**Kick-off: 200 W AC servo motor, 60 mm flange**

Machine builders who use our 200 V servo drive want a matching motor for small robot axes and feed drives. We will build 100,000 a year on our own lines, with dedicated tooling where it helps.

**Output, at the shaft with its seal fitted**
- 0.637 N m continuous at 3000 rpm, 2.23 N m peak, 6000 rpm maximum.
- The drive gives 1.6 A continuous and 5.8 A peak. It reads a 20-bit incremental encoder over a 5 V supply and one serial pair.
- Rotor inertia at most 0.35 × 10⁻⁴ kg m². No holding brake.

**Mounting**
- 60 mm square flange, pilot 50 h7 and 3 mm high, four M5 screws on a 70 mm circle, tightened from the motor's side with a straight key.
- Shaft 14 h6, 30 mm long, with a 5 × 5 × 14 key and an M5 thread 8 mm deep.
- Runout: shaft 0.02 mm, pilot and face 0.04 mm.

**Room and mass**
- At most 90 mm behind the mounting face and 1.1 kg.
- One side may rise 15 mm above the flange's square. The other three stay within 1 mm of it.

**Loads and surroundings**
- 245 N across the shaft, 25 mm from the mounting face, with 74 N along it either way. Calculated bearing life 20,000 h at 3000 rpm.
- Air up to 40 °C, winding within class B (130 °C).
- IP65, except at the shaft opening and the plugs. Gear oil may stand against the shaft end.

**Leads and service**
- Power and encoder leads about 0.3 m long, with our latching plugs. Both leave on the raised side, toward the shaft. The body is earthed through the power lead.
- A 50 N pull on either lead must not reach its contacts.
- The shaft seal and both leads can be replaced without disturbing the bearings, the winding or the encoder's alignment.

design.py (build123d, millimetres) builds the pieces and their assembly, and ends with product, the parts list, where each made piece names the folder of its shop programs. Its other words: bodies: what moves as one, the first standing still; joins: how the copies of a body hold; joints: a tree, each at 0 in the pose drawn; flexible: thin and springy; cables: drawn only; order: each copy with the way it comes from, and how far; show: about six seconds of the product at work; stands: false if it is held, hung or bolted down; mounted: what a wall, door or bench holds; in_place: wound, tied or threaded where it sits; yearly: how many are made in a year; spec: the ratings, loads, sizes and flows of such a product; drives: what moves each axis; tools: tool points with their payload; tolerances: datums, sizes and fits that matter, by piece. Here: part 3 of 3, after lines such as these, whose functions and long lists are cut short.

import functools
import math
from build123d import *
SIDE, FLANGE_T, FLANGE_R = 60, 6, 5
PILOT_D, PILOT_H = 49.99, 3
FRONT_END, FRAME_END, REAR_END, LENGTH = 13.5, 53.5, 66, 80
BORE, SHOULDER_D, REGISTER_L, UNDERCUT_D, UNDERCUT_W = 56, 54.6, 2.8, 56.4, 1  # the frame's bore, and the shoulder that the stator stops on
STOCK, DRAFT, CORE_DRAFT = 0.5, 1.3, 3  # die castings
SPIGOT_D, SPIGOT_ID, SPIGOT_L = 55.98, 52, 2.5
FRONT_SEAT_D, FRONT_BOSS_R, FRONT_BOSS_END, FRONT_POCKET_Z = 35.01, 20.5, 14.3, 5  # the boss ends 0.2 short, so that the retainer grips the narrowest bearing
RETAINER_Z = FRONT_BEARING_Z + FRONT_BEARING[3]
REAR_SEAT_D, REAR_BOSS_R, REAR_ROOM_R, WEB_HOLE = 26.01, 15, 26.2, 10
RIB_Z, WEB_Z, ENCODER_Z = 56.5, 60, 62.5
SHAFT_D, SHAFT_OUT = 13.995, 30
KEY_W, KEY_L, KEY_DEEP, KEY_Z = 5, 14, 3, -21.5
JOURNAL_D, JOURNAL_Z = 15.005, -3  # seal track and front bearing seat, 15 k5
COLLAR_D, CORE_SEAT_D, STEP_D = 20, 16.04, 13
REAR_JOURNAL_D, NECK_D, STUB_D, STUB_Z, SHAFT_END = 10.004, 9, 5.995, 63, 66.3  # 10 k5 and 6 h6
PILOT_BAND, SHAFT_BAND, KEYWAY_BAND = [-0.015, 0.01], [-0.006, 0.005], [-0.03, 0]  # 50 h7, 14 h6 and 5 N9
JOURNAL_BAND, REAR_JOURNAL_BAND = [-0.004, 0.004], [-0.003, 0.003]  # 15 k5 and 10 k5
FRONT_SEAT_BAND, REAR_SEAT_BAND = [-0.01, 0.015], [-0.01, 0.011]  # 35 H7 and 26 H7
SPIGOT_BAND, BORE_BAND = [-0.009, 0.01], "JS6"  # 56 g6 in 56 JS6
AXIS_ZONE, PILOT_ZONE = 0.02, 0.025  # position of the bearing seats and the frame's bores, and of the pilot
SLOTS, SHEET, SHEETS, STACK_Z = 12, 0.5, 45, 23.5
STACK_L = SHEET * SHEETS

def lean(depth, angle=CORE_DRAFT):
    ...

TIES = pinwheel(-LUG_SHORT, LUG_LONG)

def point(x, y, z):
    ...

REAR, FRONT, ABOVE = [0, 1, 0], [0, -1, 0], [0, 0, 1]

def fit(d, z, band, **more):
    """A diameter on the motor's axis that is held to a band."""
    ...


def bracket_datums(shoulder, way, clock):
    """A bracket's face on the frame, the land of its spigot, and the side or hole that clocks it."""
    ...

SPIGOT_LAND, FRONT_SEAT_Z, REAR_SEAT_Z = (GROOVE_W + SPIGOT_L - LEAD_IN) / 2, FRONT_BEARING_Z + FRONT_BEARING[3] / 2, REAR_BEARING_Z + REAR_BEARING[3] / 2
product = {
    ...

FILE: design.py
    "tolerances": {
        "Shaft": {"datums": [[0, -(JOURNAL_D + COLLAR_D) / 4, RETAINER_Z], [0, -JOURNAL_D / 2, FRONT_SEAT_Z]], "features": [
            fit(SHAFT_D, KEY_Z, SHAFT_BAND), fit(JOURNAL_D, FRONT_SEAT_Z, JOURNAL_BAND, ra=0.4), fit(REAR_JOURNAL_D, REAR_SEAT_Z, REAR_JOURNAL_BAND, ra=0.4),
            {"at": [(SHAFT_D - KEY_DEEP) / 2, 0, KEY_Z - KEY_L / 2], "size": KEYWAY_BAND}]},
        "Front bracket": {"datums": bracket_datums(FRONT_END, 1, [0, SIDE / 2 - lean(FLANGE_T + STOCK, DRAFT), FLANGE_T]), "features": [
            fit(SPIGOT_D, FRONT_END + SPIGOT_LAND, SPIGOT_BAND), fit(FRONT_SEAT_D, FRONT_SEAT_Z, FRONT_SEAT_BAND, position=AXIS_ZONE, ra=0.8), fit(PILOT_D, -PILOT_H / 2, PILOT_BAND, position=PILOT_ZONE)]},
        "Frame": {"features": [fit(BORE, FRONT_END + REGISTER_L / 2, BORE_BAND), fit(BORE, STACK_Z + STACK_L / 2, BORE_BAND, position=AXIS_ZONE)]},
        "Rear bracket": {"datums": bracket_datums(FRAME_END, -1, [*TIES[0], RIB_Z]), "features": [
            fit(SPIGOT_D, FRAME_END - SPIGOT_LAND, SPIGOT_BAND), fit(REAR_SEAT_D, REAR_SEAT_Z, REAR_SEAT_BAND, position=AXIS_ZONE, ra=0.8)]},
    },
    "mounted": ["Front bracket-1"],
    "stands": False,
    "spec": {
        "grams": 900, "volts": 200, "watts": 200, "ip": 65,  # IP65 holds for the body, not for the shaft's opening or the plugs
        "mates": [["Front bracket-1", "PCD 70"], ["Shaft-1", "M5"]],
        "loads": [{"on": "Shaft-1", "newtons": 245, "way": [0, 0, -1], "at": point(0, 0, -25)}, {"on": "Shaft-1", "newtons": 74, "way": REAR, "at": point(0, 0, -SHAFT_OUT)}, {"joint": "shaft", "newton_metres": 2.23}],
    },
}
